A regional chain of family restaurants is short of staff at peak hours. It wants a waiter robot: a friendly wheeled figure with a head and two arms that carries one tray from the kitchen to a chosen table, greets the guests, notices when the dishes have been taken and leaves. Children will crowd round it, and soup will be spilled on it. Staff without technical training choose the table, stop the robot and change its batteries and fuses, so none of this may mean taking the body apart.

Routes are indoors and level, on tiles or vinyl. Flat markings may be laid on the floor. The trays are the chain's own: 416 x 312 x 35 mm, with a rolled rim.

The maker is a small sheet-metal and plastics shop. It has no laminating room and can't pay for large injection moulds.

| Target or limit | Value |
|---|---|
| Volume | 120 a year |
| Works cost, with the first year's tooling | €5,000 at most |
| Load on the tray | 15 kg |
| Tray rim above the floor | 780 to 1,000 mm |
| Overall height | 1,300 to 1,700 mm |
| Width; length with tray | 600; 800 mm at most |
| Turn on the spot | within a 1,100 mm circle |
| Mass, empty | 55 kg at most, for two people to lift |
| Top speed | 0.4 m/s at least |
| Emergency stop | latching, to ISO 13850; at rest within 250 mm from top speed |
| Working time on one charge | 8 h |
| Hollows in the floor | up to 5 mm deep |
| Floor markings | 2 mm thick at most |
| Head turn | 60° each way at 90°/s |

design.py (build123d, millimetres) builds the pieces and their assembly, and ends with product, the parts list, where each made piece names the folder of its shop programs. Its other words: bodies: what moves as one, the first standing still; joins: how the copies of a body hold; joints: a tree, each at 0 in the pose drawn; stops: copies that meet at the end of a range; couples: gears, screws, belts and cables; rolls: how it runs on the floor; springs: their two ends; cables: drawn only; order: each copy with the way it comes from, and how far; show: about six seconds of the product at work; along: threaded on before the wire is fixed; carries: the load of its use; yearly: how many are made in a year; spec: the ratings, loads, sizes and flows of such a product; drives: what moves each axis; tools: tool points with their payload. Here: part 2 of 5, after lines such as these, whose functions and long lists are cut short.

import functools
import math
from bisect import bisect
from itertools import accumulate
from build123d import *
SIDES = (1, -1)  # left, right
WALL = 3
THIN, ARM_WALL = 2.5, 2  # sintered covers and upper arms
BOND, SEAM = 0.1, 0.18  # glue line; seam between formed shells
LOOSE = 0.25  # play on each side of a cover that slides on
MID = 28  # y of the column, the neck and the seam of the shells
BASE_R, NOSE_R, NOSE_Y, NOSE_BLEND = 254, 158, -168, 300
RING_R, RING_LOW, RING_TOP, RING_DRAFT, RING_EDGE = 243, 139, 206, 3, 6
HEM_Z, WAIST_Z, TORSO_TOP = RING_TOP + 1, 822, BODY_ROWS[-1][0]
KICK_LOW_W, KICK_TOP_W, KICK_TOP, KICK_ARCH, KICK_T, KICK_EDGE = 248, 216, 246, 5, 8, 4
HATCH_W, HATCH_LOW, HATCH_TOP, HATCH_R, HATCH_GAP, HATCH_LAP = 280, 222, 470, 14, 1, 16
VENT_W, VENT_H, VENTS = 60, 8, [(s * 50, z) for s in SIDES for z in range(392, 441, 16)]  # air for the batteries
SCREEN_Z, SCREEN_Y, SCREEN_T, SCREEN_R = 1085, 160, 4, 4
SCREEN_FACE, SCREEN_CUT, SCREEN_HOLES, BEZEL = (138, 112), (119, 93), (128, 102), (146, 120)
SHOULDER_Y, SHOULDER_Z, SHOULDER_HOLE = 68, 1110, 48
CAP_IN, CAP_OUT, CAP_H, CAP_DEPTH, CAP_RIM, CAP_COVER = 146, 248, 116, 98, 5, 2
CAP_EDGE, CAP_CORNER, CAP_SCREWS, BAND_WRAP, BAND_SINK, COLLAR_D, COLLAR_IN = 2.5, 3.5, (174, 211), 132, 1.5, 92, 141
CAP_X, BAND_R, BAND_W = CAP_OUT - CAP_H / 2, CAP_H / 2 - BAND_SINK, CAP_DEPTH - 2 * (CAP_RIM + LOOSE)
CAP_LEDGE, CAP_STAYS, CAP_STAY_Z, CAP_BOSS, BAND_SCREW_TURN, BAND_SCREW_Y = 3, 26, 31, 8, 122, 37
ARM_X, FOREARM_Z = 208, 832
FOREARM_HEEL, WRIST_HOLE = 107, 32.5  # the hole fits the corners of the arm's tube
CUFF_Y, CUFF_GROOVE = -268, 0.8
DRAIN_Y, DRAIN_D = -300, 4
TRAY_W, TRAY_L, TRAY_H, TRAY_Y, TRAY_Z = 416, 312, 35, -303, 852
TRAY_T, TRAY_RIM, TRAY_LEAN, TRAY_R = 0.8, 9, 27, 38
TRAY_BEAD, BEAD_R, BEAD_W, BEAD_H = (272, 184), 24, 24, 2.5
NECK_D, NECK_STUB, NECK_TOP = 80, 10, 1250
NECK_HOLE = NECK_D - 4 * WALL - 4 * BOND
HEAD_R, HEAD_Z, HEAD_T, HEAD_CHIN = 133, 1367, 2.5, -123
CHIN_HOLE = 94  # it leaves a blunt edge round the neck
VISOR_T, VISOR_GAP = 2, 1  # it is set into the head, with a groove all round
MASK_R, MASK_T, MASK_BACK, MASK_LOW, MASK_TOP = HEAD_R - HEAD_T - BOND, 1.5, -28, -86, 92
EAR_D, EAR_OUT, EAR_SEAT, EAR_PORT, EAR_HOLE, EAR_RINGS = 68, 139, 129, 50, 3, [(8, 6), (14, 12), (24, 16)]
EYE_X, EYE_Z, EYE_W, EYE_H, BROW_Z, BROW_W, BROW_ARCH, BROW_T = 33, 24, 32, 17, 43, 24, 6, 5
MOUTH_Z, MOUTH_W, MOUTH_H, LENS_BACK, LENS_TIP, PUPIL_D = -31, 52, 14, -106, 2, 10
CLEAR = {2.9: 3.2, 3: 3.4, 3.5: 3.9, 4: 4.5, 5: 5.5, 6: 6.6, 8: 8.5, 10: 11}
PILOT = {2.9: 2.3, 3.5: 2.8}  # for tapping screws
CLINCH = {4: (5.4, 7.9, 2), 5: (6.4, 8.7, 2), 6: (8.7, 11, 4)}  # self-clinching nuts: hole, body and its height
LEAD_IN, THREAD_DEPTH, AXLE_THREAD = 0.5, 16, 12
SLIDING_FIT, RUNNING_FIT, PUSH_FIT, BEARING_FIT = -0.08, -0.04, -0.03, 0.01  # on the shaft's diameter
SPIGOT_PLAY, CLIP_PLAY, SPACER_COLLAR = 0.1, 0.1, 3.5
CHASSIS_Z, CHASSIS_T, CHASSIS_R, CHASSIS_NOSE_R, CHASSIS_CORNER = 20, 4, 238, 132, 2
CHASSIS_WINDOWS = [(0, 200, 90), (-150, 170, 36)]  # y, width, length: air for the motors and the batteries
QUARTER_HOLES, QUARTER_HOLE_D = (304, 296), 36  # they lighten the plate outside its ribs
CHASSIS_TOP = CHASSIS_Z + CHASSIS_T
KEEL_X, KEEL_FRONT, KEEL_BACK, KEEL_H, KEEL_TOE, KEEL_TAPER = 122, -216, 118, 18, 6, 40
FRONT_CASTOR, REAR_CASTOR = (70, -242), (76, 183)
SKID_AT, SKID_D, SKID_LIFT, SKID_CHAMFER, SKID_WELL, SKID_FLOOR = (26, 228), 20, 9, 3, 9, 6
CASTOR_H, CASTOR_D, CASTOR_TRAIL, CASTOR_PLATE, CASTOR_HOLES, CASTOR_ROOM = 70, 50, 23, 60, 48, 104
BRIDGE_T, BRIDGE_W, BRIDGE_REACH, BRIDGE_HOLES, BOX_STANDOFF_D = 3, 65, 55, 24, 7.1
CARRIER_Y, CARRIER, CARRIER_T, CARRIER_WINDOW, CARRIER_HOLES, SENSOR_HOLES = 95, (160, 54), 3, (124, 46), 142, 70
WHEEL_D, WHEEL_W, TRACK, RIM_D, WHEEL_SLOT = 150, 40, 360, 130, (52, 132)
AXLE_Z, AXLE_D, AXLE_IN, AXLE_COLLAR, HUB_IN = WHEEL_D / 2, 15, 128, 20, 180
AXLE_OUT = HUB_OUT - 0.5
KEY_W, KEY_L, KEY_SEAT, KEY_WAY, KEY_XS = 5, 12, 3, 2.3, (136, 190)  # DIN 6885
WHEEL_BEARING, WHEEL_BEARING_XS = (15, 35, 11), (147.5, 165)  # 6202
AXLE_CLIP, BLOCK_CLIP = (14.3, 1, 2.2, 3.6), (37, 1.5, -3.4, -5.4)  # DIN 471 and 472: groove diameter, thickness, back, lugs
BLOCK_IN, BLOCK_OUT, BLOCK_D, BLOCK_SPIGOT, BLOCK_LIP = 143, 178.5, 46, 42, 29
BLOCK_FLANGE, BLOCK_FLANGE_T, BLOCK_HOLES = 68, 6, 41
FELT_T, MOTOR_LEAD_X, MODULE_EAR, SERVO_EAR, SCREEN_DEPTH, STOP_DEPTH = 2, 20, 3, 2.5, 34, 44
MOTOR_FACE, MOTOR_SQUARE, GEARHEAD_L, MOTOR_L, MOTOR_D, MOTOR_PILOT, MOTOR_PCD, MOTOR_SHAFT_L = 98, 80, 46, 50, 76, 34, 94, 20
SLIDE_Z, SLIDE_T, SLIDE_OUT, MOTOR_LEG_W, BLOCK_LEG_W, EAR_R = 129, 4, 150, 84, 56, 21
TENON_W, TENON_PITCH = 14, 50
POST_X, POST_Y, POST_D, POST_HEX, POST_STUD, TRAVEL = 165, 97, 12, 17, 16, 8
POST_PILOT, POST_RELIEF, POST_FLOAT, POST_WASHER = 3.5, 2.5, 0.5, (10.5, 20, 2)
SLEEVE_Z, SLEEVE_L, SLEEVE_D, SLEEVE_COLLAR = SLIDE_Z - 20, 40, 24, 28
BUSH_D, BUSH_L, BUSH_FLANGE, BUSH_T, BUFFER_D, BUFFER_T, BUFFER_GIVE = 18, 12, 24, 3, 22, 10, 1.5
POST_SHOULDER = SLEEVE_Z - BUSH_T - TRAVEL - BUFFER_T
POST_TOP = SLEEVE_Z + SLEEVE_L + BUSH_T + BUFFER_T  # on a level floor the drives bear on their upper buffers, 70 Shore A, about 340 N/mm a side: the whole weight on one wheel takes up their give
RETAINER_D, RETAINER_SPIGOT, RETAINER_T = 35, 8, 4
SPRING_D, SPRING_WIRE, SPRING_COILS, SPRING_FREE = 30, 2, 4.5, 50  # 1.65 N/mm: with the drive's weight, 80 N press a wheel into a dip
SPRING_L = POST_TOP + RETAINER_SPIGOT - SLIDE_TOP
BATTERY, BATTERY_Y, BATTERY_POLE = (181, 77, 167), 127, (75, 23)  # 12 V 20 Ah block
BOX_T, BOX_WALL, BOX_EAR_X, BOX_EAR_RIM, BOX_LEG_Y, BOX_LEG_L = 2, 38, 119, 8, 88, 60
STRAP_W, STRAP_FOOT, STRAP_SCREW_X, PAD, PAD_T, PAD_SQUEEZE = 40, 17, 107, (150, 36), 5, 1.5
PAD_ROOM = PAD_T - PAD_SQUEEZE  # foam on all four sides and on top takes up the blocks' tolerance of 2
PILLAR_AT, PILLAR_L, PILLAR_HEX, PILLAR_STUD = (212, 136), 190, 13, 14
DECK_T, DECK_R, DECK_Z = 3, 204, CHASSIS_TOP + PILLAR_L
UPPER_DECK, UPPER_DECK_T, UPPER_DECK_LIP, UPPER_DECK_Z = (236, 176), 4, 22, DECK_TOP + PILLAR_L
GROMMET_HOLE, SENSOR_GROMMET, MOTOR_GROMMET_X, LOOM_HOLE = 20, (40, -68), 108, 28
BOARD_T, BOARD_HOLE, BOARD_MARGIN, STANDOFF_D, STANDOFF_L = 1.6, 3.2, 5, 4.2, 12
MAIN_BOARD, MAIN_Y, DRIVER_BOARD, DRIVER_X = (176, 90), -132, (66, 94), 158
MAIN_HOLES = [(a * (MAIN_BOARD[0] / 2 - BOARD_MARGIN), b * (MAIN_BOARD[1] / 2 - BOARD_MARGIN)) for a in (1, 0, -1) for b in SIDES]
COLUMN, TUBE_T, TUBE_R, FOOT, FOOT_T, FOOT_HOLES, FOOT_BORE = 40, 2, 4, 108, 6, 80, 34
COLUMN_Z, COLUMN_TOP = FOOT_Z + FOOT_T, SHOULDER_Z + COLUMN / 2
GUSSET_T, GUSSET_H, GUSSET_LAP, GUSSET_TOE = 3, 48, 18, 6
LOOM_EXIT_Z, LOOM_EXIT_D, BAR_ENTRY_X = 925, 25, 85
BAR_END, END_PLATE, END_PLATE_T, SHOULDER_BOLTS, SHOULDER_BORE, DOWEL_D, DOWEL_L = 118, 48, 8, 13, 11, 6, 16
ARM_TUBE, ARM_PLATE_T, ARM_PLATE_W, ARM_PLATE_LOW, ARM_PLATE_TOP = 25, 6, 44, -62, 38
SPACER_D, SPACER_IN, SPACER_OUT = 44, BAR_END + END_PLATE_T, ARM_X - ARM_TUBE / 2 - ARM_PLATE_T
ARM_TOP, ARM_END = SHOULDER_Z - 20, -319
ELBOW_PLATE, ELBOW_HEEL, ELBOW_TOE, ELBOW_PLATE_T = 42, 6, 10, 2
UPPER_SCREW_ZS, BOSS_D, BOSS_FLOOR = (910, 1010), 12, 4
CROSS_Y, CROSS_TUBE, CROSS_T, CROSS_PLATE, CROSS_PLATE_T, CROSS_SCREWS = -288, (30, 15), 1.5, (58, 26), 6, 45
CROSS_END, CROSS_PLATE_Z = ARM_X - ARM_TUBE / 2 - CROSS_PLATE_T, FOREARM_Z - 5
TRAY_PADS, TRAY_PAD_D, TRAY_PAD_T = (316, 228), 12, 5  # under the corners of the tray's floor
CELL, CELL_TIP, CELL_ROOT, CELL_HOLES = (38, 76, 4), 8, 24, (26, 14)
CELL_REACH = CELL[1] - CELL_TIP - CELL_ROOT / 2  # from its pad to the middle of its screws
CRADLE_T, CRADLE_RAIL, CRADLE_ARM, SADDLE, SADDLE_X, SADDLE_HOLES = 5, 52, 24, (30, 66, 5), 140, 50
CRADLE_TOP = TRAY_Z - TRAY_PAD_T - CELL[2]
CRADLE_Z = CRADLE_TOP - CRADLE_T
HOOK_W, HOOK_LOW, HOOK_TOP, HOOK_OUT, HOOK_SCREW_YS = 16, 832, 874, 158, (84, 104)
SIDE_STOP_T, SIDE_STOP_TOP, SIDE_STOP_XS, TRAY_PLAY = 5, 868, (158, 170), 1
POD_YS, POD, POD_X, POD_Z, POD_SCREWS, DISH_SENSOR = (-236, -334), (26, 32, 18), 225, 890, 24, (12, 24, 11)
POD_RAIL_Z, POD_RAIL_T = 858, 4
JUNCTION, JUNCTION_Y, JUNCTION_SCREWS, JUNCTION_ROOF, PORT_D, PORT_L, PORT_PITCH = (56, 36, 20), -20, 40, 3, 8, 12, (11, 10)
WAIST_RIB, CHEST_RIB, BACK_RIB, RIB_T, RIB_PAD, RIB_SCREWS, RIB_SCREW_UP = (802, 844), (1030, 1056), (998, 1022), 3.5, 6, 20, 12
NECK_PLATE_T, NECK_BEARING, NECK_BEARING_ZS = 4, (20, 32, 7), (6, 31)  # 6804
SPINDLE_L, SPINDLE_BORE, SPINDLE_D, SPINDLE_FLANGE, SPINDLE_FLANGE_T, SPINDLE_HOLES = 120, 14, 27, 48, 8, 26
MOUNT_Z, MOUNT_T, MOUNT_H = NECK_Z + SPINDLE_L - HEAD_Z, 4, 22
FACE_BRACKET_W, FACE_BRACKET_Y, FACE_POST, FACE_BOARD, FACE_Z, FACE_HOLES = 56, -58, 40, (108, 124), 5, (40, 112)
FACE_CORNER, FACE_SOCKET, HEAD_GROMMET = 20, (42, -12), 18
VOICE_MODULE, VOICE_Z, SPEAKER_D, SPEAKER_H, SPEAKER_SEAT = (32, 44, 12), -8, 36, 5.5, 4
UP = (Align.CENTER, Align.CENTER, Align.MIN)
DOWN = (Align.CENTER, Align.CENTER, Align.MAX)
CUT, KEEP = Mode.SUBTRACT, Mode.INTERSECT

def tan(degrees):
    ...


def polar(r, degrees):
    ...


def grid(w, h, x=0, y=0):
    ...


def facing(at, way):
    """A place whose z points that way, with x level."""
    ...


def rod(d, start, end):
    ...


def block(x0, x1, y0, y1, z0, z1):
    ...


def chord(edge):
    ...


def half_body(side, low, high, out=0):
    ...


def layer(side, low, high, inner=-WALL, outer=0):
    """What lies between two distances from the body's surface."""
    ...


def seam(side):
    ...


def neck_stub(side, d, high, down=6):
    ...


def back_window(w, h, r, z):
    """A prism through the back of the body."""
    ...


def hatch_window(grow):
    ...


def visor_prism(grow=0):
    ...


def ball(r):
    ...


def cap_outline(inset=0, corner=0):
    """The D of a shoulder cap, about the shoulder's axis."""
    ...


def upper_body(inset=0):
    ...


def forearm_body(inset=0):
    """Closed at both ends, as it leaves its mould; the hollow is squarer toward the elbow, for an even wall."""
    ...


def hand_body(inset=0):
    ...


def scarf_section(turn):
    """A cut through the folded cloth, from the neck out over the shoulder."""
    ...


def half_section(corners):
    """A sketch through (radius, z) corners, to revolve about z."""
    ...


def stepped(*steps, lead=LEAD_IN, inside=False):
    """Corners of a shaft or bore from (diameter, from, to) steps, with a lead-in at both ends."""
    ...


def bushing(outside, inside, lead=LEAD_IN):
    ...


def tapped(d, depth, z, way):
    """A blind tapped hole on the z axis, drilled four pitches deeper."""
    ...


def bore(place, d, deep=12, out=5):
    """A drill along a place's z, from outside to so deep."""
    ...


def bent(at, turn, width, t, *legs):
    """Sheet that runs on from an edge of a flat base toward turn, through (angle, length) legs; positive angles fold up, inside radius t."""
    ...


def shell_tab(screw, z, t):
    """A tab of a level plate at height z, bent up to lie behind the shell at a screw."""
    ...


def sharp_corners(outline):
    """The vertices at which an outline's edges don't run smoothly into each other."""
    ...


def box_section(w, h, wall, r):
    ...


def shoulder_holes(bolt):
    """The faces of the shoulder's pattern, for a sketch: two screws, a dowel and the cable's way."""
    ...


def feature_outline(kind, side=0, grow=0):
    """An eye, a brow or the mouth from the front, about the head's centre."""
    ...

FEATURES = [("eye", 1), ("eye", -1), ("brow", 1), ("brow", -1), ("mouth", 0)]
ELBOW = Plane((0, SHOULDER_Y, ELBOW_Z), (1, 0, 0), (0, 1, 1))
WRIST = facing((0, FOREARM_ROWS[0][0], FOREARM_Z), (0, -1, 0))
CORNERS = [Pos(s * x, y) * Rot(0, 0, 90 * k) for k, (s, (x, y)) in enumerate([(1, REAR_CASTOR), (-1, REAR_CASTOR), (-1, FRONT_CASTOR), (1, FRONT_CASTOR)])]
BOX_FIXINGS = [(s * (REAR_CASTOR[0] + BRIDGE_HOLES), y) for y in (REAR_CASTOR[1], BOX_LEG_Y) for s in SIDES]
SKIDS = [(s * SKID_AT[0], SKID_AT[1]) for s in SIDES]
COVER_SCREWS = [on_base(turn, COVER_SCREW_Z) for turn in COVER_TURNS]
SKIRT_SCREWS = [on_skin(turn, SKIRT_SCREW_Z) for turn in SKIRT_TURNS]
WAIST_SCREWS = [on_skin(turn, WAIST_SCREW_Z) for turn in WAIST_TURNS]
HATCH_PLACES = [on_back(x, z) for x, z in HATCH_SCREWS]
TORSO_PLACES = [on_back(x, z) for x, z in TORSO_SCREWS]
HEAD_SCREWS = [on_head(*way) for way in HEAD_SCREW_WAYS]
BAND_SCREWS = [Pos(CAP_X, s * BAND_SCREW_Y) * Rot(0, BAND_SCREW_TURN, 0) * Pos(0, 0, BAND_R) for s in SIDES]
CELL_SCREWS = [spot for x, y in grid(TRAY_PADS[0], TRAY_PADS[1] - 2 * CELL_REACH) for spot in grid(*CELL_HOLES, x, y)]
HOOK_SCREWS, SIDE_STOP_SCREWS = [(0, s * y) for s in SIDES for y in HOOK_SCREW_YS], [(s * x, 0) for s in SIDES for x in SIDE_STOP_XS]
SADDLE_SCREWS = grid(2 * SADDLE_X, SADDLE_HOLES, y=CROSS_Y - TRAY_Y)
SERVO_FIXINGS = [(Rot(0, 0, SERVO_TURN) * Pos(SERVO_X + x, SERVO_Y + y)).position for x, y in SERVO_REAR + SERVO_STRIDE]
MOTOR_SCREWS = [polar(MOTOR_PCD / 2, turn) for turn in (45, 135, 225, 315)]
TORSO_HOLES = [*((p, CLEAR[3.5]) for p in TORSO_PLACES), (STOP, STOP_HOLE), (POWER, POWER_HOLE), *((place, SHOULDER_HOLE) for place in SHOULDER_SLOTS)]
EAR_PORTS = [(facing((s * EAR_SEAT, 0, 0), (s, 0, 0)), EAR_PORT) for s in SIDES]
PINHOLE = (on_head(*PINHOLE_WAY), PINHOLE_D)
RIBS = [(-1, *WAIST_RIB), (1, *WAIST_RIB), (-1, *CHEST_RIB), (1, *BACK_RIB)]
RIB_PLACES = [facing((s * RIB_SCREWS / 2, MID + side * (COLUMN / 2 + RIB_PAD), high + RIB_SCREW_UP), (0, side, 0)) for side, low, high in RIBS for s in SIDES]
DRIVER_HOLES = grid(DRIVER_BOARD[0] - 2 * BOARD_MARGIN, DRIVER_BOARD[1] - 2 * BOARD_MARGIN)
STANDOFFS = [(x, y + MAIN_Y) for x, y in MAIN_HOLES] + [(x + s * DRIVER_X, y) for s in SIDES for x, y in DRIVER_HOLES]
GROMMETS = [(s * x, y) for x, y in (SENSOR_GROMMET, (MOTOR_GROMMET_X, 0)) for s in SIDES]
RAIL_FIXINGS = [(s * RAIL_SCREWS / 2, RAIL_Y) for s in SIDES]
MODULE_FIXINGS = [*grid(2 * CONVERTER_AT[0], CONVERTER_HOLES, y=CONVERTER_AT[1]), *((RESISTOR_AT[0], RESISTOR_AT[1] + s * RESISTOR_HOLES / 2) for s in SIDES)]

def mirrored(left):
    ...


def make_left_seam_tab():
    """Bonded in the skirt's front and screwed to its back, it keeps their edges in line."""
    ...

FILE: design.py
def make_right_seam_tab():
    return mirrored(make_left_seam_tab())


def make_kick_panel():
    with BuildPart() as kick:
        with BuildSketch(Plane.XZ) as front:
            with BuildLine():
                Polyline((-KICK_TOP_W / 2, KICK_TOP), (-KICK_LOW_W / 2, HEM_Z), (KICK_LOW_W / 2, HEM_Z), (KICK_TOP_W / 2, KICK_TOP))
                ThreePointArc((KICK_TOP_W / 2, KICK_TOP), (0, KICK_TOP + KICK_ARCH), (-KICK_TOP_W / 2, KICK_TOP))
            make_face()
            fillet(front.vertices().group_by(Axis.Y)[-1], 14)
        extrude(amount=BASE_R)
        add(layer(-1, RING_TOP - 10, KICK_TOP + 20, BOND, KICK_T), mode=KEEP)
        face = kick.faces().sort_by(SortBy.AREA)[-2:].sort_by(Axis.Y)[0]
        fillet([edge for edge in face.edges() if (edge @ 0.5).Z > HEM_Z + 1], KICK_EDGE)
    return kick.part


def make_hatch():
    with BuildPart() as hatch:
        add(layer(1, HATCH_LOW - 20, HATCH_TOP + 20))
        add(hatch_window(-HATCH_GAP), mode=KEEP)
        with BuildSketch(Plane.XZ):
            with Locations(*VENTS):
                SlotOverall(VENT_W, VENT_H)
        extrude(amount=-BASE_R, mode=CUT)
        add([bore(place, CLEAR[4]) for place in HATCH_PLACES], mode=CUT)
    return hatch.part


@functools.cache
def make_left_hatch_rail():
    with BuildPart() as rail:
        add(layer(1, HATCH_LOW + 10, HATCH_TOP - 10, -WALL - 8, -WALL - BOND))
        with Locations((HATCH_W / 2 - 3, 0, 0)):
            Box(2 * HATCH_LAP + 6, 2 * BASE_R, 2 * HATCH_TOP, mode=KEEP)
        add([bore(place, 5, 15) for place in HATCH_PLACES[:2]], mode=CUT)  # M4 heat-set inserts
    return rail.part


def make_right_hatch_rail():
    return mirrored(make_left_hatch_rail())


def torso_half(side, stub):
    """The front ends in a stub that holds the neck's sleeve; the back slides in under the sleeve."""
    with BuildPart() as torso:
        add(layer(side, WAIST_Z + SEAM, TORSO_TOP))
        add(neck_stub(side, NECK_HOLE + 2 * WALL, stub, 2.5))
        with Locations((0, MID, TORSO_TOP)):
            Cylinder(NECK_HOLE / 2, 3 * NECK_STUB, mode=CUT)
        split(bisect_by=seam(side))
    return torso.part


def make_torso_front():
    return torso_half(-1, NECK_STUB)


def make_torso_back():
    with BuildPart() as torso:
        add(torso_half(1, -2 * LOOSE))
        add(back_window(*SCREEN_CUT, SCREEN_R, SCREEN_Z), mode=CUT)
        add([bore(place, d) for place, d in TORSO_HOLES], mode=CUT)
    return torso.part


def inner_boss(place, deep):
    return bore(place, 9, deep, -WALL - 1.5)


def rib(side, low, high, screws=()):
    """A band behind the shell with a boss for each screw, on a web with a pad that is screwed to the column."""
    face = MID + side * COLUMN / 2
    with BuildPart() as part:
        add(layer(side, low, high, -WALL - RIB_T, -WALL - BOND))
        add(half_body(side, low, low + RIB_T, -WALL - RIB_T / 2))
        with BuildSketch(Plane.XY.offset(low)):
            with Locations((0, MID)):
                Rectangle(COLUMN + 0.6, COLUMN)
            with Locations(*[(s * 60, MID + side * 34) for s in SIDES]):
                RectangleRounded(54, 44, 16)
        extrude(amount=RIB_T, mode=CUT)
        add(block(-COLUMN / 2, COLUMN / 2, face, face + side * RIB_PAD, low, high + RIB_SCREW_UP + 8))
        with BuildSketch(Plane.YZ):  # gusset
            Polygon(*[(face, low), (face + side * 55, low), (face, high + RIB_SCREW_UP)][::side], align=None)
        extrude(amount=2, both=True)
        add([bore(place, CLEAR[3.5], RIB_PAD) for place in RIB_PLACES if abs(place.position.Z - high - RIB_SCREW_UP) < 1], mode=CUT)
        for place in screws:
            add(inner_boss(place, 13))
            add(bore(place, PILOT[3.5], 14), mode=CUT)
    return part.part


def make_front_waist_rib():
    return rib(*RIBS[0], WAIST_SCREWS[:2])


def make_back_waist_rib():
    return rib(*RIBS[1], WAIST_SCREWS[2:] + TORSO_PLACES[:2])


def make_chest_rib():
    return rib(*RIBS[2])


def make_back_rib():
    return rib(*RIBS[3], TORSO_PLACES[2:])


def make_screen_bezel():
    face = Plane((0, SCREEN_Y, SCREEN_Z), (1, 0, 0), (0, -1, 0))
    with BuildPart() as bezel:
        with BuildSketch(face):
            RectangleRounded(*BEZEL, 10)
            RectangleRounded(*SCREEN_CUT, SCREEN_R, mode=CUT)
        extrude(amount=40)
        add(half_body(1, SCREEN_Z - 70, SCREEN_Z + 70, BOND), mode=CUT)
        with BuildSketch(face):
            with Locations(*grid(*SCREEN_HOLES)):
                Circle(PILOT[2.9] / 2)
        extrude(amount=40, mode=CUT)
    return bezel.part


def wrapped_strip(start, outer, wrap, width):
    """Lies on a cap's ledges from x = start, along its top and so far round."""
    inner = BAND_R - CAP_COVER
    with BuildPart(mode=Mode.PRIVATE) as strip:
        with BuildSketch(Plane.XZ):
            with BuildLine():
                Polyline((CAP_X, outer), (start, outer), (start, inner), (CAP_X, inner))
                Line(*[CenterArc((CAP_X, 0), r, 90 - wrap, wrap) @ 0 for r in (outer, inner)])
            make_face()
        extrude(amount=width / 2, both=True)
    return strip.part


def make_shoulder_band():
    """The cover over the arm's screws and plugs: tucked under the cap's rim on top, and screwed underneath."""
    with BuildPart() as band:
        add(wrapped_strip(CAP_IN + THIN + 2 * LOOSE, BAND_R, BAND_WRAP, BAND_W))
        add([bore(place, CLEAR[2.9]) for place in BAND_SCREWS], mode=CUT)
    return band.part


def make_shoulder_cap():
    """An open frame for the band and the two plates; the spacer centres it, and two stays are screwed to the arm plate."""
    across = lambda inset, depth, corner=0: Solid.extrude(Plane.XZ.offset(depth / 2) * cap_outline(inset, corner), (0, depth, 0))
    seat, between_rims = CAP_DEPTH / 2 - CAP_COVER, CAP_DEPTH - 2 * CAP_RIM
    with BuildPart() as cap:
        add(across(0, CAP_DEPTH, CAP_CORNER))
        fillet(cap.edges().filter_by(Plane.XZ), CAP_EDGE)
        add(across(THIN, between_rims - 2 * CAP_LEDGE), mode=CUT)
        add(across(CAP_RIM + CAP_LEDGE, CAP_DEPTH, CAP_CORNER), mode=CUT)
        for s in SIDES:
            add(across(CAP_RIM, 2 * CAP_COVER, CAP_CORNER).moved(Pos(0, s * CAP_DEPTH / 2)), mode=CUT)
            add(block(CAP_IN + CAP_RIM, CAP_OUT - CAP_RIM - 1, s * seat, s * (seat - CAP_LEDGE), -BOSS_D / 2, BOSS_D / 2))
            for x in CAP_SCREWS:
                add(rod(CAP_BOSS, (x, s * seat, 0), (x, s * (seat - CAP_BOSS), 0)))
                add(rod(PILOT[2.9], (x, s * seat, 0), (x, 0, 0)), mode=CUT)
            stay = facing((SPACER_OUT, s * CAP_STAYS / 2, CAP_STAY_Z), (1, 0, 0))
            add(bore(stay, CAP_BOSS, SPACER_OUT - CAP_IN - 1, 0))
            add(bore(stay, PILOT[3.5], 14), mode=CUT)
        for place in BAND_SCREWS:
            add(block(-5, 5, -6, 6, -10, -CAP_COVER - LOOSE).moved(place))
            add(bore(place, CAP_BOSS, 9, 0))
            add(bore(place, PILOT[2.9]), mode=CUT)
        add(wrapped_strip(CAP_IN + THIN, BAND_R + LOOSE, BAND_WRAP / 2, between_rims), mode=CUT)
        add(wrapped_strip(CAP_IN + CAP_RIM, CAP_H, BAND_WRAP + 0.5, between_rims), mode=CUT)
        add(block(SPACER_OUT - 3, CAP_OUT, -ARM_PLATE_W / 2 - 1, ARM_PLATE_W / 2 + 1, -CAP_H, 0), mode=CUT)  # slot for the arm's frame
        add(rod(SPACER_D + 2 * LOOSE, (0, 0, 0), (CAP_IN + CAP_RIM, 0, 0)), mode=CUT)
    return cap.part


def make_shoulder_plate():
    with BuildPart() as plate:
        with BuildSketch():
            add(cap_outline(CAP_RIM + LOOSE, CAP_CORNER))
            with Locations(*[(x, 0) for x in CAP_SCREWS]):
                Circle(CLEAR[2.9] / 2, mode=CUT)
        extrude(amount=CAP_COVER)
    return plate.part


def washer(inner, outer, t):
    with BuildPart() as part:
        with BuildSketch():
            Circle(outer / 2)
            Circle(inner / 2, mode=CUT)
        extrude(amount=t)
    return part.part


def make_shoulder_collar():
    return washer(SPACER_D + 0.5, COLLAR_D, CAP_IN - COLLAR_IN)


def screw_boss(place):
    """A boss that stands on the arm's tube under a screw, and the counterbore through it."""
    return bore(place, BOSS_D, BOSS_FLOOR, 30), [bore(place, CLEAR[3.5]), bore(place, 7.5, 0, 40)]


UPPER_SCREWS = [facing((ARM_X, SHOULDER_Y + ARM_TUBE / 2 + BOSS_FLOOR, z), (0, 1, 0)) for z in UPPER_SCREW_ZS]
HAND_SCREWS = [facing((s * ARM_X, CROSS_Y, FOREARM_Z - ARM_TUBE / 2 - BOSS_FLOOR), (0, 0, -1)) for s in SIDES]


@functools.cache
def make_left_upper_arm():
    with BuildPart() as arm:
        add(upper_body())
        add(upper_body(ARM_WALL).cut(*[screw_boss(place)[0] for place in UPPER_SCREWS]), mode=CUT)
        split(bisect_by=ELBOW.offset(BOND))
        extrude(Plane((0, SHOULDER_Y, SHOULDER_Z), (1, 0, 0), (0, -1, 0)) * cap_outline(-BOND), amount=CAP_DEPTH, both=True, mode=CUT)
        for place in UPPER_SCREWS:
            add(screw_boss(place)[1], mode=CUT)
    return arm.part


def make_right_upper_arm():
    return mirrored(make_left_upper_arm())


def make_forearm():
    with BuildPart() as arm:
        add(forearm_body())
        split(bisect_by=ELBOW, keep=Keep.BOTTOM)
        add(forearm_body(WALL), mode=CUT)
        add(bore(WRIST, WRIST_HOLE), mode=CUT)
    return arm.part


@functools.cache
def hand():
    boss, hole = screw_boss(HAND_SCREWS[0])
    with BuildPart() as mitten:
        add(hand_body())
        add(block(0, 2 * ARM_X, CUFF_Y, CUFF_Y + 2 * CUFF_GROOVE, 0, TRAY_Z + TRAY_H) - hand_body(CUFF_GROOVE), mode=CUT)  # the wrist's cuff
        add(hand_body(THIN).cut(boss), mode=CUT)
        add(hole, mode=CUT)
        with BuildSketch(Plane.YZ):  # slot for the cross bar and the tray's leads, open below
            with Locations((CROSS_Y, CROSS_PLATE_Z - CROSS_PLATE[1] / 2)):
                RectangleRounded(CROSS_PLATE[0] + 44, 2 * CROSS_PLATE[1] + 2, 6)
        extrude(amount=ARM_X - ARM_TUBE / 2 + 0.5, mode=CUT)
        with Locations((ARM_X, DRAIN_Y, FOREARM_Z)):  # the hand drains below the tube's mouth
            Cylinder(DRAIN_D / 2, ARM_TUBE, align=DOWN, mode=CUT)
    return mitten.part


def make_left_hand():
    with BuildPart() as left:
        add(hand())
        with BuildSketch(Plane.XY.offset(FOREARM_Z)):  # for the sensor bracket's foot
            with Locations((ARM_X, CROSS_Y)):
                SlotCenterToCenter(POD_SCREWS, BOSS_D + 1, rotation=90)
        extrude(amount=40, mode=CUT)
    return left.part


def make_right_hand():
    return mirrored(hand())


def make_sensor_bracket():
    """Two pods that look across the tray from its left rim. The screws' heads close the rail, which lies under the tray's drip edge."""
    with BuildPart() as bracket:
        with BuildSketch(Plane.XY.offset(FOREARM_Z + ARM_TUBE / 2)):
            with Locations((ARM_X, CROSS_Y)):
                SlotCenterToCenter(POD_SCREWS, BOSS_D, rotation=90)
        extrude(amount=POD_RAIL_Z - FOREARM_Z - ARM_TUBE / 2)
        add(block(ARM_X - BOSS_D / 2 - 1, POD_X + 4, POD_YS[1] - 10, POD_YS[0] + 10, POD_RAIL_Z, POD_RAIL_Z + POD_RAIL_T))
        for y in POD_YS:
            add(block(POD_X - 8, POD_X + 4, y - 10, y + 10, POD_RAIL_Z, POD_Z))
            pod = block(*(c + s * size / 2 for c, size in zip((POD_X, y, POD_Z), POD) for s in SIDES))
            add(pod.fillet(2, pod.edges()))
            with Locations((POD_X - POD[0] / 2, y, POD_Z + 1)):
                Box(2 * DISH_SENSOR[0], DISH_SENSOR[1] + 0.3, DISH_SENSOR[2] + 0.3, mode=CUT)
            add(rod(5, (POD_X - 9, y, POD_RAIL_Z + 5), (POD_X - 9, y, POD_Z)), mode=CUT)
        with Locations((ARM_X, CROSS_Y, POD_RAIL_Z)), GridLocations(0, POD_SCREWS, 1, 2):
            Hole(CLEAR[3.5] / 2)
    return bracket.part


def off_tray(size, z):
    """How far from the tray's middle a stop stands at height z."""
    return size / 2 - TRAY_RIM + TRAY_PLAY - (TRAY_Z + TRAY_H - z) * tan(TRAY_LEAN)


def make_tray_hook():
    """Keeps the tray in place fore and aft without taking its weight; the tray lifts off for washing."""
    root, lap, high = HOOK_SCREW_YS[0] - 10, HOOK_SCREW_YS[1] + CRADLE_ARM / 2 + 2, CRADLE_TOP + 1
    with BuildPart() as hook:
        with BuildSketch(Plane.YZ) as side:
            Polygon((root, HOOK_LOW), (HOOK_OUT, HOOK_LOW), (HOOK_OUT, HOOK_TOP), *((off_tray(TRAY_L, z), z) for z in (HOOK_TOP, HOOK_TOP - 7)), (HOOK_OUT - 9, HOOK_TOP - 9),
                    (HOOK_OUT - 9, high), (lap, high), (lap, CRADLE_Z), (root, CRADLE_Z), align=None)
            fillet(side.vertices(), 1.5)
        extrude(amount=HOOK_W / 2, both=True)
        with Locations(*[(0, y, CRADLE_Z) for y in HOOK_SCREW_YS]):
            Hole(CLEAR[3] / 2)
    return hook.part


def make_tray_stop():
    """Keeps the tray in place sideways, clear of the dish sensors."""
    root, foot = SIDE_STOP_XS[0] - 6, CRADLE_TOP + SIDE_STOP_T
    with BuildPart() as stop:
        with BuildSketch(Plane.XZ) as side:
            Polygon((root, CRADLE_TOP), *((off_tray(TRAY_W, z) + SIDE_STOP_T, z) for z in (CRADLE_TOP, SIDE_STOP_TOP)), *((off_tray(TRAY_W, z), z) for z in (SIDE_STOP_TOP, foot)), (root, foot), align=None)
            fillet(side.vertices(), 1)
        extrude(amount=HOOK_W / 2, both=True)
        with Locations(*[(x, 0, foot) for x in SIDE_STOP_XS]):
            Hole(CLEAR[3] / 2)
    return stop.part


def make_neck_sleeve():
    return washer(NECK_D - 2 * WALL, NECK_D, NECK_TOP - TORSO_TOP)


def head_half(side):
    """Trimmed flat at the chin for the neck, and at both sides for the ears."""
    with BuildPart() as half:
        with BuildSketch():
            Circle(HEAD_R)
            Circle(HEAD_R - HEAD_T, mode=CUT)
            with Locations((HEAD_R, side * HEAD_R)):
                Rectangle(2 * HEAD_R, 2 * HEAD_R, mode=KEEP)
        revolve(axis=Axis.Y)
        add(block(SEAM / 2 - EAR_SEAT, EAR_SEAT - SEAM / 2, side * SEAM / 2, side * 2 * HEAD_R, HEAD_CHIN, 2 * HEAD_R), mode=KEEP)
        Cylinder(CHIN_HOLE / 2, HEAD_R, align=DOWN, mode=CUT)
        add([bore(place, d) for place, d in EAR_PORTS], mode=CUT)
    return half.part


def make_head_front():
    with BuildPart() as head:
        add(head_half(-1))
        add(visor_prism(VISOR_GAP), mode=CUT)
        add(bore(*PINHOLE), mode=CUT)
    return head.part


def make_head_back():
    with BuildPart() as head:
        add(head_half(1))
        add([bore(place, CLEAR[2.9]) for place in HEAD_SCREWS], mode=CUT)
    return head.part


def make_visor():
    """One unbroken smoked pane; the face shows only while it is lit from behind."""
    with BuildPart() as visor:
        add(ball(MASK_R + BOND + VISOR_T) & visor_prism())
        add(ball(MASK_R + BOND), mode=CUT)
    return visor.part


def make_face_mask():
    """A black stencil bonded behind the head's window: it carries the visor, and hides all but the face's light guides."""
    with BuildPart() as mask:
        add(ball(MASK_R) & block(-HEAD_R, HEAD_R, -HEAD_R, MASK_BACK, MASK_LOW, MASK_TOP))
        add(ball(MASK_R - MASK_T), mode=CUT)
        for feature in FEATURES:
            extrude(feature_outline(*feature, BOND), amount=2 * HEAD_R, dir=(0, -1, 0), mode=CUT)
    return mask.part


def lens(kind, side=0):
    """A diffusing light guide from the lamps to the back of the visor."""
    with BuildPart() as part:
        extrude(feature_outline(kind, side).moved(Pos(0, LENS_BACK, 0)), amount=HEAD_R, dir=(0, -1, 0))
        add(ball(MASK_R), mode=KEEP)
        if kind == "eye":
            with BuildSketch(Plane.XZ.offset(math.sqrt(MASK_R**2 - EYE_X**2 - EYE_Z**2) - 3)):  # the pupil
                with Locations((side * EYE_X, EYE_Z)):
                    Circle(PUPIL_D / 2)
            extrude(amount=10, mode=CUT)
    return part.part


def make_left_eye():
    return lens("eye", 1)


def make_right_eye():
    return lens("eye", -1)


def make_left_brow():
    return lens("brow", 1)


def make_right_brow():
    return lens("brow", -1)


def make_mouth():
    return lens("mouth")


def make_ear():
    high = EAR_OUT - EAR_SEAT
    with BuildPart() as ear:
        with BuildSketch(Plane.XZ) as side:
            with BuildLine():
                Polyline((0, high), (0, 0), (EAR_D / 2, 0), (EAR_D / 2, high - 4))
                TangentArc((0, high), (EAR_D / 2, high - 4), tangent=(1, 0))
            make_face()
            fillet(side.vertices().group_by(Axis.X)[-1].sort_by(Axis.Y)[-1], 3)
        revolve(axis=Axis.Z)
        Cylinder(SPEAKER_D / 2 + 0.2, SPEAKER_SEAT, align=UP, mode=CUT)
        Hole(EAR_HOLE / 2)
        for r, count in EAR_RINGS:
            with PolarLocations(r, count, 10):
                Hole(EAR_HOLE / 2)
    return ear.part


def make_head_mount():
    inside = HEAD_R - HEAD_T - BOND
    with BuildPart() as mount:
        add(ball(inside) & block(-HEAD_R, HEAD_R, -HEAD_R, HEAD_R, MOUNT_Z, MOUNT_Z + MOUNT_H))
        add(ball(inside - 4) & block(-HEAD_R, HEAD_R, -HEAD_R, HEAD_R, MOUNT_Z + MOUNT_T, 0), mode=CUT)
        with Locations((0, 0, MOUNT_Z)):
            Cylinder(NECK_BEARING[0] / 2 + 0.2, 3 * MOUNT_T, mode=CUT)
            with GridLocations(SPINDLE_HOLES, SPINDLE_HOLES, 2, 2):
                Cylinder(CLEAR[4] / 2, 3 * MOUNT_T, mode=CUT)
        add([inner_boss(place, 10) for place in HEAD_SCREWS[:2]])
        add([bore(place, PILOT[2.9]) for place in HEAD_SCREWS[:2]], mode=CUT)
    return mount.part


def make_crown_tab():
    inside = HEAD_R - HEAD_T - BOND
    with BuildPart() as tab:
        with BuildSketch():
            RectangleRounded(24, 56, 6)
        extrude(amount=HEAD_R)
        add(ball(inside).rotate(Axis.X, -90), mode=KEEP)
        add(ball(inside - 7).rotate(Axis.X, -90), mode=CUT)
        add(bore(HEAD_SCREWS[2], PILOT[2.9]), mode=CUT)
    return tab.part


def make_scarf():
    with BuildPart() as scarf:
        add(Solid.make_loft([scarf_section(turn) for turn in range(-36, 217, 12)]))
        split(bisect_by=Plane.YZ)
        mirror(about=Plane.YZ)
    return scarf.part


def make_tray():
    def dish(inset):
        run = (TRAY_H - inset) * tan(TRAY_LEAN) + TRAY_RIM + inset
        floor = Face.make_rect(TRAY_W - 2 * run, TRAY_L - 2 * run, Plane.XY.offset(inset))
        solid = Solid.extrude_taper(floor.fillet_2d(TRAY_R - run, floor.vertices()), (0, 0, TRAY_H - inset), -TRAY_LEAN)
        return solid.fillet(8 - inset, solid.edges().group_by(Axis.Z)[0])

    def bead(z):
        way, x = Wire.make_rect(*TRAY_BEAD), TRAY_BEAD[0] / 2
        crown = Edge.make_three_point_arc((x - BEAD_W / 2, 0, z), (x, 0, z + BEAD_H), (x + BEAD_W / 2, 0, z))
        return Solid.sweep(Face(Wire([crown, chord(crown)])), Face(way).fillet_2d(BEAD_R, way.vertices()).outer_wire())

    with BuildPart() as tray:
        with BuildSketch(Plane.XY.offset(TRAY_H)):  # rolled rim
            RectangleRounded(TRAY_W, TRAY_L, TRAY_R)
        extrude(amount=-4)
        fillet(tray.edges().filter_by(Plane.XY), 1.8)
        with BuildSketch(Plane.XY.offset(TRAY_H - TRAY_T)):
            RectangleRounded(TRAY_W - 7, TRAY_L - 7, TRAY_R - 3.5)
        extrude(amount=-4, mode=CUT)
        add(dish(0))
        add(dish(TRAY_T), mode=CUT)
        add(bead(TRAY_T))  # pressed up from below, it stiffens the floor
        add(bead(0), mode=CUT)
    return tray.part


# ---------------------------------------------------------------- pieces: chassis and drives
def make_chassis():
    lean = math.degrees(math.asin((CHASSIS_R - CHASSIS_NOSE_R) / NOSE_Y))
    (ax, ay), (bx, by) = polar(CHASSIS_R, lean), polar(CHASSIS_NOSE_R, lean)
    with BuildPart() as chassis:
        with BuildSketch() as plan:
            with BuildLine():
                ThreePointArc((ax, ay), (0, CHASSIS_R), (-ax, ay))
                Line((-ax, ay), (-bx, by + NOSE_Y))
                ThreePointArc((-bx, by + NOSE_Y), (0, NOSE_Y - CHASSIS_NOSE_R), (bx, by + NOSE_Y))
                Line((bx, by + NOSE_Y), (ax, ay))
            make_face()
            for y, w, h in CHASSIS_WINDOWS:
                with Locations((0, y)):
                    RectangleRounded(w, h, 16, mode=CUT)
            with GridLocations(*QUARTER_HOLES, 2, 2):
                Circle(QUARTER_HOLE_D / 2, mode=CUT)
            with GridLocations(TRACK + WHEEL_SLOT[0], 0, 2, 1):  # open to the rim, so that a wheel slides off its axle
                RectangleRounded(2 * WHEEL_SLOT[0], WHEEL_SLOT[1], 8, mode=CUT)
            with Locations(*[corner * Rot(0, 0, 45) for corner in CORNERS]):  # room for the castors to swing
                SlotCenterPoint((CASTOR_ROOM / 2, 0), (0, 0), CASTOR_ROOM, mode=CUT)
            fillet(sharp_corners(plan.face().outer_wire()), CHASSIS_CORNER)
            with GridLocations(0, 2 * CARRIER_Y, 1, 2):
                RectangleRounded(*CARRIER_WINDOW, 8, mode=CUT)
                with GridLocations(CARRIER_HOLES, 0, 2, 1):
                    Circle(2, mode=CUT)
            # One post of each drive is located in a reamed hole; the other finds its bushes before its nut is tightened
            for y, d in ((POST_Y, POST_D), (-POST_Y, POST_D + POST_FLOAT)):
                with Locations((POST_X, y), (-POST_X, y)):
                    Circle(d / 2, mode=CUT)
            with GridLocations(*PILLAR_AT, 2, 2):
                Circle(CLEAR[8] / 2, mode=CUT)
            with Locations(*SKIDS, *BOX_FIXINGS[2:]):
                Circle(2, mode=CUT)
        extrude(amount=CHASSIS_T)
        for screw in COVER_SCREWS:
            add(shell_tab(screw, CHASSIS_Z, CHASSIS_T))
            add(bore(Pos(0, 0, -CHASSIS_Z) * screw, 4), mode=CUT)
    return chassis.part


def make_chassis_rib():
    """Stitch-welded on edge, it carries the castors' load to the pillars."""
    with BuildPart() as keel:
        with BuildSketch():
            Polygon((KEEL_FRONT, 0), (KEEL_BACK, 0), (KEEL_BACK, KEEL_TOE), (KEEL_BACK - KEEL_TAPER, KEEL_H), (KEEL_FRONT + KEEL_TAPER, KEEL_H), (KEEL_FRONT, KEEL_TOE), align=None)
        extrude(amount=CHASSIS_T)
    return keel.part


def make_castor_bridge():
    """A corner bracket over a castor; its two inboard legs are welded on the chassis."""
    half, flat = BRIDGE_W / 2, BRIDGE_REACH - BRIDGE_T
    with BuildPart() as bridge:
        with BuildSketch() as top:
            Polygon((half, half), (-flat, half), (-flat, -half), (-half, -flat), (half, -flat), align=None)
            fillet(top.vertices().sort_by_distance((half, half))[0], 8)
            with GridLocations(CASTOR_HOLES, CASTOR_HOLES, 2, 2):
                Circle(CLINCH[6][0] / 2, mode=CUT)
            with Locations((BRIDGE_HOLES, 0), (0, BRIDGE_HOLES)):  # the rear pair carries the battery box
                Circle(BOX_STANDOFF_D / 2, mode=CUT)
        extrude(amount=BRIDGE_T)
        for turn in (180, 270):
            add(bent((*polar(flat, turn), 0), turn, BRIDGE_W, BRIDGE_T, (-90, CASTOR_H - CHASSIS_TOP - BRIDGE_T)))
    return bridge.part

def make_skid():
    high = CHASSIS_Z - SKID_LIFT
    with BuildPart() as skid:
        Cylinder(SKID_D / 2, high, align=UP)
        chamfer(skid.edges().sort_by(Axis.Z)[-1], SKID_CHAMFER)
        with Locations((0, 0, high)):
            CounterBoreHole(CLEAR[4] / 2, SKID_WELL / 2, high - SKID_FLOOR)
    return skid.part


def make_sensor_carrier():
    with BuildPart() as carrier:
        with BuildSketch():
            RectangleRounded(*CARRIER, 6)
            with Locations(*[(s * x / 2, 0) for x in (CARRIER_HOLES, SENSOR_HOLES) for s in SIDES]):
                Circle(CLEAR[4] / 2, mode=CUT)
        extrude(amount=CARRIER_T)
    return carrier.part


def make_post():
    shoulder, top, thread = POST_SHOULDER - CHASSIS_TOP, POST_TOP - CHASSIS_TOP, -POST_PILOT - POST_RELIEF
    stud = stepped((10, -POST_STUD, thread), (7.8, thread, -POST_PILOT), lead=1)[:-2]
    shank = stepped((POST_D + PUSH_FIT, -POST_PILOT, 0), (POST_D + SLIDING_FIT, 0, top))
    with BuildPart() as post:
        revolve(half_section([(0, -POST_STUD), *stud, (stud[-1][0], -POST_PILOT), *shank, (0, top)]), Axis.Z)
        with BuildSketch():
            RegularPolygon(POST_HEX / 2, 6, major_radius=False)
        extrude(amount=shoulder)
        add(tapped(6, THREAD_DEPTH, top, -1), mode=CUT)
    return post.part


def make_retainer():
    top = RETAINER_SPIGOT + RETAINER_T
    with BuildPart() as retainer:
        revolve(bushing([(SLEEVE_D, 0, RETAINER_SPIGOT), (RETAINER_D, RETAINER_SPIGOT, top)], [(CLEAR[6], 0, top)], 0.3), Axis.Z)
    return retainer.part


def make_spring():
    return washer(SPRING_D - 2 * SPRING_WIRE, SPRING_D, SPRING_L)  # the coil's envelope as fitted


def make_buffer():
    return washer(POST_D, BUFFER_D, BUFFER_T)


def make_slide_plate():
    """Its leg carries the wheel's bearing block; the ears slide on the posts."""
    inner, outer, axle = MOTOR_FACE - 1.5 * SLIDE_T, SLIDE_OUT - 2 * SLIDE_T, AXLE_Z - SLIDE_Z
    ear = lambda turn: (POST_X + polar(EAR_R, turn)[0], POST_Y + polar(EAR_R, turn)[1])
    with BuildPart() as plate:
        with BuildSketch():
            with BuildLine():
                Polyline((inner, 0), (inner, MOTOR_LEG_W / 2), (inner + 3 * SLIDE_T, MOTOR_LEG_W / 2), ear(152))
                ThreePointArc(ear(152), ear(50), ear(-50))
                Polyline(ear(-50), (outer - 4, 47), (outer - 4, BLOCK_LEG_W / 2), (outer, BLOCK_LEG_W / 2), (outer, 0))
                mirror(about=Plane.XZ)
            make_face()
            with Locations((POST_X, POST_Y), (POST_X, -POST_Y)):
                Circle(SLEEVE_D / 2 + SPIGOT_PLAY, mode=CUT)
            with Locations(*[(MOTOR_FACE + SLIDE_T / 2, s * TENON_PITCH / 2) for s in SIDES]):  # they locate the motor plate for welding
                Rectangle(SLIDE_T + 2 * SPIGOT_PLAY, TENON_W + 2 * SPIGOT_PLAY, mode=CUT)
        extrude(amount=SLIDE_T)
        add(bent((outer, 0, 0), 0, BLOCK_LEG_W, SLIDE_T, (-90, -axle - SLIDE_T + BLOCK_LEG_W / 2)))
        with BuildSketch(Plane((SLIDE_OUT, 0, axle), (0, 1, 0), (1, 0, 0))):
            Circle(BLOCK_SPIGOT / 2 + SPIGOT_PLAY)
            with GridLocations(BLOCK_HOLES, BLOCK_HOLES, 2, 2):
                Circle(2)
        extrude(amount=-SLIDE_T, mode=CUT)
    return plate.part


def make_motor_plate():
    with BuildPart() as plate:
        with BuildSketch() as outline:
            with Locations((0, SLIDE_Z - AXLE_Z)):
                Rectangle(MOTOR_LEG_W, SLIDE_Z - AXLE_Z + MOTOR_LEG_W / 2 - 1, align=(Align.CENTER, Align.MAX))
            fillet(outline.vertices().group_by(Axis.Y)[0], 6)
            with Locations(*[(s * TENON_PITCH / 2, SLIDE_Z - AXLE_Z) for s in SIDES]):
                Rectangle(TENON_W, 2 * SLIDE_T)
            Circle(MOTOR_PILOT / 2 + SPIGOT_PLAY, mode=CUT)
            with Locations(*MOTOR_SCREWS):
                Circle(CLEAR[6] / 2, mode=CUT)
        extrude(amount=SLIDE_T)
    return plate.part


def make_sleeve():
    step = SLIDE_Z - SLEEVE_Z
    with BuildPart() as sleeve:
        revolve(bushing([(SLEEVE_COLLAR, 0, step), (SLEEVE_D, step, SLEEVE_L)], [(BUSH_D, 0, SLEEVE_L)]), Axis.Z)
    return sleeve.part


def bearing_bore(low, high, bearing, seats, clip, lip, ring=0):
    """One M7 bore for two bearings and a distance ring, between a circlip's groove and a lip."""
    d, first = bearing[1] - BEARING_FIT, seats[0] - ring
    groove, end = first - clip[1] - CLIP_PLAY, seats[1] + bearing[2]
    return [(d, low, groove), (clip[0], groove, first), (d, first, end), (lip, end, high)]


def make_bearing_block():
    flange = SLIDE_OUT + BLOCK_FLANGE_T
    outside = [(BLOCK_SPIGOT, BLOCK_IN, SLIDE_OUT), (BLOCK_FLANGE, SLIDE_OUT, flange), (BLOCK_D, flange, BLOCK_OUT)]
    with BuildPart() as housing:
        revolve(bushing(outside, bearing_bore(BLOCK_IN, BLOCK_OUT, WHEEL_BEARING, WHEEL_BEARING_XS, BLOCK_CLIP, BLOCK_LIP)), Axis.Z)
        with Locations(*[(x, y, flange) for x, y in grid(BLOCK_HOLES, BLOCK_HOLES)]):
            Hole(CLEAR[4] / 2)
    return housing.part


def bearing_spacer(bearing, seats, d):
    """Backs the inner rings while the shaft is pressed through them; its collar keeps it near the middle of the bore."""
    length = seats[1] - seats[0] - bearing[2]
    low, high = (length - SPACER_COLLAR) / 2, (length + SPACER_COLLAR) / 2
    with BuildPart() as spacer:
        revolve(bushing([(d, 0, low), (bearing[1] - 1, low, high), (d, high, length)], [(bearing[0] + 0.5, 0, length)], 0.3), Axis.Z)
    return spacer.part


def make_wheel_spacer():
    return bearing_spacer(WHEEL_BEARING, WHEEL_BEARING_XS, AXLE_COLLAR)


def make_hair_guard():
    return washer(AXLE_COLLAR + 0.2, BLOCK_LIP - 0.1, FELT_T)


def make_axle():
    first, collar = WHEEL_BEARING_XS[0], WHEEL_BEARING_XS[1] + WHEEL_BEARING[2]
    groove = first - AXLE_CLIP[1] - CLIP_PLAY
    steps = [(AXLE_D + PUSH_FIT, AXLE_IN, groove), (AXLE_CLIP[0], groove, first), (AXLE_D + BEARING_FIT, first, collar), (AXLE_COLLAR, collar, HUB_IN), (AXLE_D + PUSH_FIT, HUB_IN, AXLE_OUT)]
    with BuildPart() as axle:
        revolve(half_section([(0, AXLE_IN), *stepped(*steps), (0, AXLE_OUT)]), Axis.Z)
        add(tapped(6, AXLE_THREAD, AXLE_OUT, -1), mode=CUT)
        with BuildSketch(Plane.XZ.offset(KEY_SEAT - AXLE_D / 2)):
            with Locations(*[(0, x) for x in KEY_XS]):
                SlotOverall(KEY_L, KEY_W, rotation=90)
        extrude(amount=-KEY_W, mode=CUT)
    return axle.part


def make_battery_box():
    floor = 2 * (BATTERY[1] + PAD_ROOM - BOX_T)
    with BuildPart() as box:
        with BuildSketch():
            Rectangle(BATTERY[0], floor)
            with Locations((0, (REAR_CASTOR[1] + BOX_LEG_Y) / 2 - BATTERY_Y)):
                RectangleRounded(2 * BOX_EAR_X, REAR_CASTOR[1] - BOX_LEG_Y + 2 * BOX_EAR_RIM, 6)
            with GridLocations(2 * STRAP_SCREW_X, 0, 2, 1):
                Circle(CLINCH[5][0] / 2, mode=CUT)
            with Locations(*[(x, y - BATTERY_Y) for x, y in BOX_FIXINGS]):
                Circle(CLEAR[5] / 2, mode=CUT)
        extrude(amount=BOX_T)
        for s in SIDES:
            add(bent((0, s * floor / 2, 0), 90 * s, BATTERY[0], BOX_T, (90, BOX_WALL)))
    return box.part


def make_battery_strap():
    flat, drop = BATTERY[0] + 2 * (PAD_ROOM - BOX_T), BATTERY[2] + PAD_ROOM
    with BuildPart() as strap:
        Box(flat, STRAP_W, BOX_T, align=UP)
        for s in SIDES:
            add(bent((s * flat / 2, 0, 0), 90 - 90 * s, STRAP_W, BOX_T, (-90, drop - 3 * BOX_T), (90, STRAP_FOOT)))
        with GridLocations(2 * STRAP_SCREW_X, 0, 2, 1):
            Hole(CLEAR[5] / 2)
    return strap.part


def make_battery_pad():
    with BuildPart() as pad:
        with BuildSketch():
            RectangleRounded(*PAD, 3)
        extrude(amount=PAD_T)
    return pad.part


def make_pillar():
    top = PILLAR_L + PILLAR_STUD
    with BuildPart() as pillar:
        with BuildSketch():
            RegularPolygon(PILLAR_HEX / 2, 6, major_radius=False)
        extrude(amount=PILLAR_L)
        revolve(half_section([(0, PILLAR_L), (3.1, PILLAR_L), (3.1, PILLAR_L + 2.5), (4, PILLAR_L + 2.5), (4, top - 1), (3, top), (0, top)]), Axis.Z)
        add(tapped(8, THREAD_DEPTH, 0, 1), mode=CUT)
    return pillar.part


def make_lower_deck():
    with BuildPart() as deck:
        Cylinder(DECK_R, DECK_T, align=UP)
        for screw in SKIRT_SCREWS:
            add(shell_tab(screw, DECK_Z, DECK_T))
            add(bore(Pos(0, 0, -DECK_Z) * screw, CLINCH[4][0]), mode=CUT)
        with BuildSketch():
            with Locations((0, BATTERY_Y + 20)):  # the batteries lift out through this bay
                RectangleRounded(BATTERY[0] + 11, 2 * BATTERY[1] + 54, 4)
            with Locations((0, BATTERY_Y + 50)):
                RectangleRounded(2 * STRAP_SCREW_X + 20, 150, 8)
            with GridLocations(*PILLAR_AT, 2, 2):
                Circle(CLEAR[8] / 2)
            with Locations(*GROMMETS):
                Circle(GROMMET_HOLE / 2)
            with Locations(*STANDOFFS):
                Circle(STANDOFF_D / 2)
            with Locations(*RAIL_FIXINGS, *MODULE_FIXINGS):
                Circle(PILOT[3.5] / 2)
        extrude(amount=DECK_T, mode=CUT)
    return deck.part


def make_upper_deck():
    with BuildPart() as deck:
        with BuildSketch():
            Rectangle(*UPPER_DECK)
            with Locations(*grid(*PILLAR_AT), *grid(FOOT_HOLES, FOOT_HOLES, y=MID)):
                Circle(CLEAR[8] / 2, mode=CUT)
            with Locations((0, MID)):
                Circle(LOOM_HOLE / 2, mode=CUT)
        extrude(amount=UPPER_DECK_T)
        for s in SIDES:
            add(bent((0, s * UPPER_DECK[1] / 2, 0), 90 * s, UPPER_DECK[0], UPPER_DECK_T, (-90, UPPER_DECK_LIP)))
    return deck.part


def bare_board(size, holes, corner=3):
    with BuildPart() as board:
        with BuildSketch():
            RectangleRounded(*size, corner)
            with Locations(*holes):
                Circle(BOARD_HOLE / 2, mode=CUT)
        extrude(amount=BOARD_T)
    return board.part


def make_main_board():
    return bare_board(MAIN_BOARD, MAIN_HOLES)


def make_driver_board():
    return bare_board(DRIVER_BOARD, DRIVER_HOLES)


def make_face_board():
    return bare_board(FACE_BOARD, grid(*FACE_HOLES), FACE_CORNER)


# ---------------------------------------------------------------- pieces: column, arms and neck
def make_column_foot():
    with BuildPart() as foot:
        with BuildSketch():
            RectangleRounded(FOOT, FOOT, 12)
            Circle(FOOT_BORE / 2, mode=CUT)
            with GridLocations(FOOT_HOLES, FOOT_HOLES, 2, 2):
                Circle(CLEAR[8] / 2, mode=CUT)
        extrude(amount=FOOT_T)
    return foot.part


def make_column():
    with BuildPart() as column:
        extrude(box_section(COLUMN, COLUMN, TUBE_T, TUBE_R), amount=COLUMN_TOP - COLUMN_Z)
        add(rod(LOOM_EXIT_D, (0, 0, LOOM_EXIT_Z - COLUMN_Z), (0, COLUMN, LOOM_EXIT_Z - COLUMN_Z)), mode=CUT)
        add([bore(Pos(0, -MID, -COLUMN_Z) * place, PILOT[3.5]) for place in RIB_PLACES], mode=CUT)
    return column.part


def make_shoulder_bar():
    with BuildPart() as bar:
        extrude(Plane.YZ * box_section(COLUMN, COLUMN, TUBE_T, TUBE_R), amount=BAR_END, both=True)
        add(rod(LOOM_EXIT_D, (BAR_ENTRY_X, 0, 0), (BAR_ENTRY_X, 0, -COLUMN)), mode=CUT)  # for the left arm's leads
        with Locations((0, MID - SHOULDER_Y, 0)), Locations(*[spot for spot in SERVO_FIXINGS if MID + spot.Y < SHOULDER_Y + COLUMN / 2]):  # room for the servo standoffs' studs
            Cylinder(CLEAR[5] / 2, COLUMN, align=UP, mode=CUT)
    return bar.part


def make_shoulder_gusset():
    """Welded to the column's side and under the shoulder bar; with the neck plate it takes the tray's moment off the bar's front wall."""
    reach = COLUMN - TUBE_R
    with BuildPart() as gusset:
        with BuildSketch() as outline:
            Polygon((-GUSSET_LAP, 0), (-GUSSET_LAP, -GUSSET_H), (0, -GUSSET_H), (reach, -GUSSET_TOE), (reach, 0), align=None)
            fillet(outline.vertices(), 2)
        extrude(amount=GUSSET_T)
    return gusset.part


def make_bar_end():
    with BuildPart() as plate:
        with BuildSketch():
            RectangleRounded(END_PLATE, END_PLATE, 6)
            add(shoulder_holes(8), mode=CUT)
        extrude(amount=END_PLATE_T)
    return plate.part


def make_shoulder_spacer():
    length = SPACER_OUT - SPACER_IN
    with BuildPart() as spacer:
        revolve(bushing([(SPACER_D, 0, length)], [(SHOULDER_BORE, 0, length)]), Axis.Z)
        with GridLocations(2 * SHOULDER_BOLTS, 0, 2, 1):
            Hole(CLEAR[8] / 2)
        with Locations((0, SHOULDER_BOLTS)):
            Hole(DOWEL_D / 2)
    return spacer.part


def make_arm_plate():
    with BuildPart() as plate:
        with BuildSketch():
            with Locations((0, (ARM_PLATE_LOW + ARM_PLATE_TOP) / 2)):
                RectangleRounded(ARM_PLATE_W, ARM_PLATE_TOP - ARM_PLATE_LOW, 8)
            add(shoulder_holes(CLEAR[8]), mode=CUT)
            with Locations(*[(s * CAP_STAYS / 2, CAP_STAY_Z) for s in SIDES]):
                Circle(CLEAR[3.5] / 2, mode=CUT)
        extrude(amount=ARM_PLATE_T)
    return plate.part


def make_upper_tube():
    """Mitred at the elbow, which is its origin."""
    with BuildPart() as tube:
        extrude(Plane.XY.offset(-ARM_TUBE) * box_section(ARM_TUBE, ARM_TUBE, TUBE_T, TUBE_R), amount=ARM_TOP - FOREARM_Z + ARM_TUBE)
        split(bisect_by=Plane((0, 0, 0), (1, 0, 0), (0, 1, 1)))
        for z in UPPER_SCREW_ZS:
            add(rod(PILOT[3.5], (0, 0, z - FOREARM_Z), (0, ARM_TUBE, z - FOREARM_Z)), mode=CUT)
    return tube.part


def make_forearm_tube():
    cross = CROSS_Y - SHOULDER_Y
    with BuildPart() as tube:
        extrude(Plane.XZ.offset(-ARM_TUBE) * box_section(ARM_TUBE, ARM_TUBE, TUBE_T, TUBE_R), amount=SHOULDER_Y - ARM_END + ARM_TUBE)
        split(bisect_by=Plane((0, 0, 0), (1, 0, 0), (0, -1, -1)))
        add(rod(PILOT[3.5], (0, cross, 0), (0, cross, -ARM_TUBE)), mode=CUT)
        for s in SIDES:
            add(rod(PILOT[3.5], (0, cross + s * POD_SCREWS / 2, 0), (0, cross + s * POD_SCREWS / 2, ARM_TUBE)), mode=CUT)
            add(rod(CLEAR[5], (-ARM_TUBE, cross + s * CROSS_SCREWS / 2, 0), (ARM_TUBE, cross + s * CROSS_SCREWS / 2, 0)), mode=CUT)
    return tube.part


def make_elbow_plate():
    """Welded across the mitre on each side of the tubes, it relieves the inside corner."""
    with BuildPart() as plate:
        with BuildSketch() as outline:
            Polygon((ELBOW_HEEL, -ELBOW_HEEL), (ELBOW_HEEL, ELBOW_PLATE), (-ELBOW_TOE, ELBOW_PLATE), (-ELBOW_PLATE, ELBOW_TOE), (-ELBOW_PLATE, -ELBOW_HEEL), align=None)
            fillet(outline.vertices(), 4)
        extrude(amount=ELBOW_PLATE_T)
    return plate.part


def make_cross_bar():
    with BuildPart() as bar:
        extrude(Plane.YZ * box_section(*CROSS_TUBE, CROSS_T, 2 * CROSS_T), amount=CROSS_END, both=True)
    return bar.part


def make_saddle():
    """Welded across the cross bar near each hand, it leads the tray's moment into both of the tube's side walls."""
    with BuildPart() as saddle:
        with BuildSketch():
            RectangleRounded(*SADDLE[:2], 6)
            with GridLocations(0, SADDLE_HOLES, 1, 2):
                Circle(2.5, mode=CUT)
        extrude(amount=SADDLE[2])
    return saddle.part


def make_cross_bar_end():
    with BuildPart() as plate:
        with BuildSketch():
            RectangleRounded(*CROSS_PLATE, 4)
            with Locations(*[(s * CROSS_SCREWS / 2, FOREARM_Z - CROSS_PLATE_Z) for s in SIDES]):
                Circle(2.5, mode=CUT)
        extrude(amount=CROSS_PLATE_T)
    return plate.part


def make_cradle():
    """A rail on each saddle for two load sensors, and a cross that carries the hooks and roofs the junction box."""
    rails = TRAY_PADS[0] + CELL[0] - CRADLE_RAIL
    with BuildPart() as cradle:
        with BuildSketch() as plan:
            with GridLocations(rails, 0, 2, 1):
                RectangleRounded(CRADLE_RAIL, TRAY_PADS[1] - 2 * CELL_REACH + CELL_ROOT, 2)
            Rectangle(rails, CRADLE_ARM)
            SlotCenterToCenter(2 * HOOK_SCREW_YS[1], CRADLE_ARM, rotation=90)
            fillet(plan.vertices().filter_by_position(Axis.Y, -CRADLE_ARM, CRADLE_ARM), 10)
            with Locations((0, JUNCTION_Y)):
                RectangleRounded(JUNCTION[0] + 2 * JUNCTION_ROOF, JUNCTION[1] + 2 * JUNCTION_ROOF, 6)
                with GridLocations(JUNCTION_SCREWS, 0, 2, 1):
                    Circle(1.5, mode=CUT)
            for spots, d in ((SADDLE_SCREWS, CLEAR[5]), (CELL_SCREWS, 4), (HOOK_SCREWS + SIDE_STOP_SCREWS, 3)):
                with Locations(*spots):
                    Circle(d / 2, mode=CUT)
        extrude(amount=CRADLE_T)
    return cradle.part
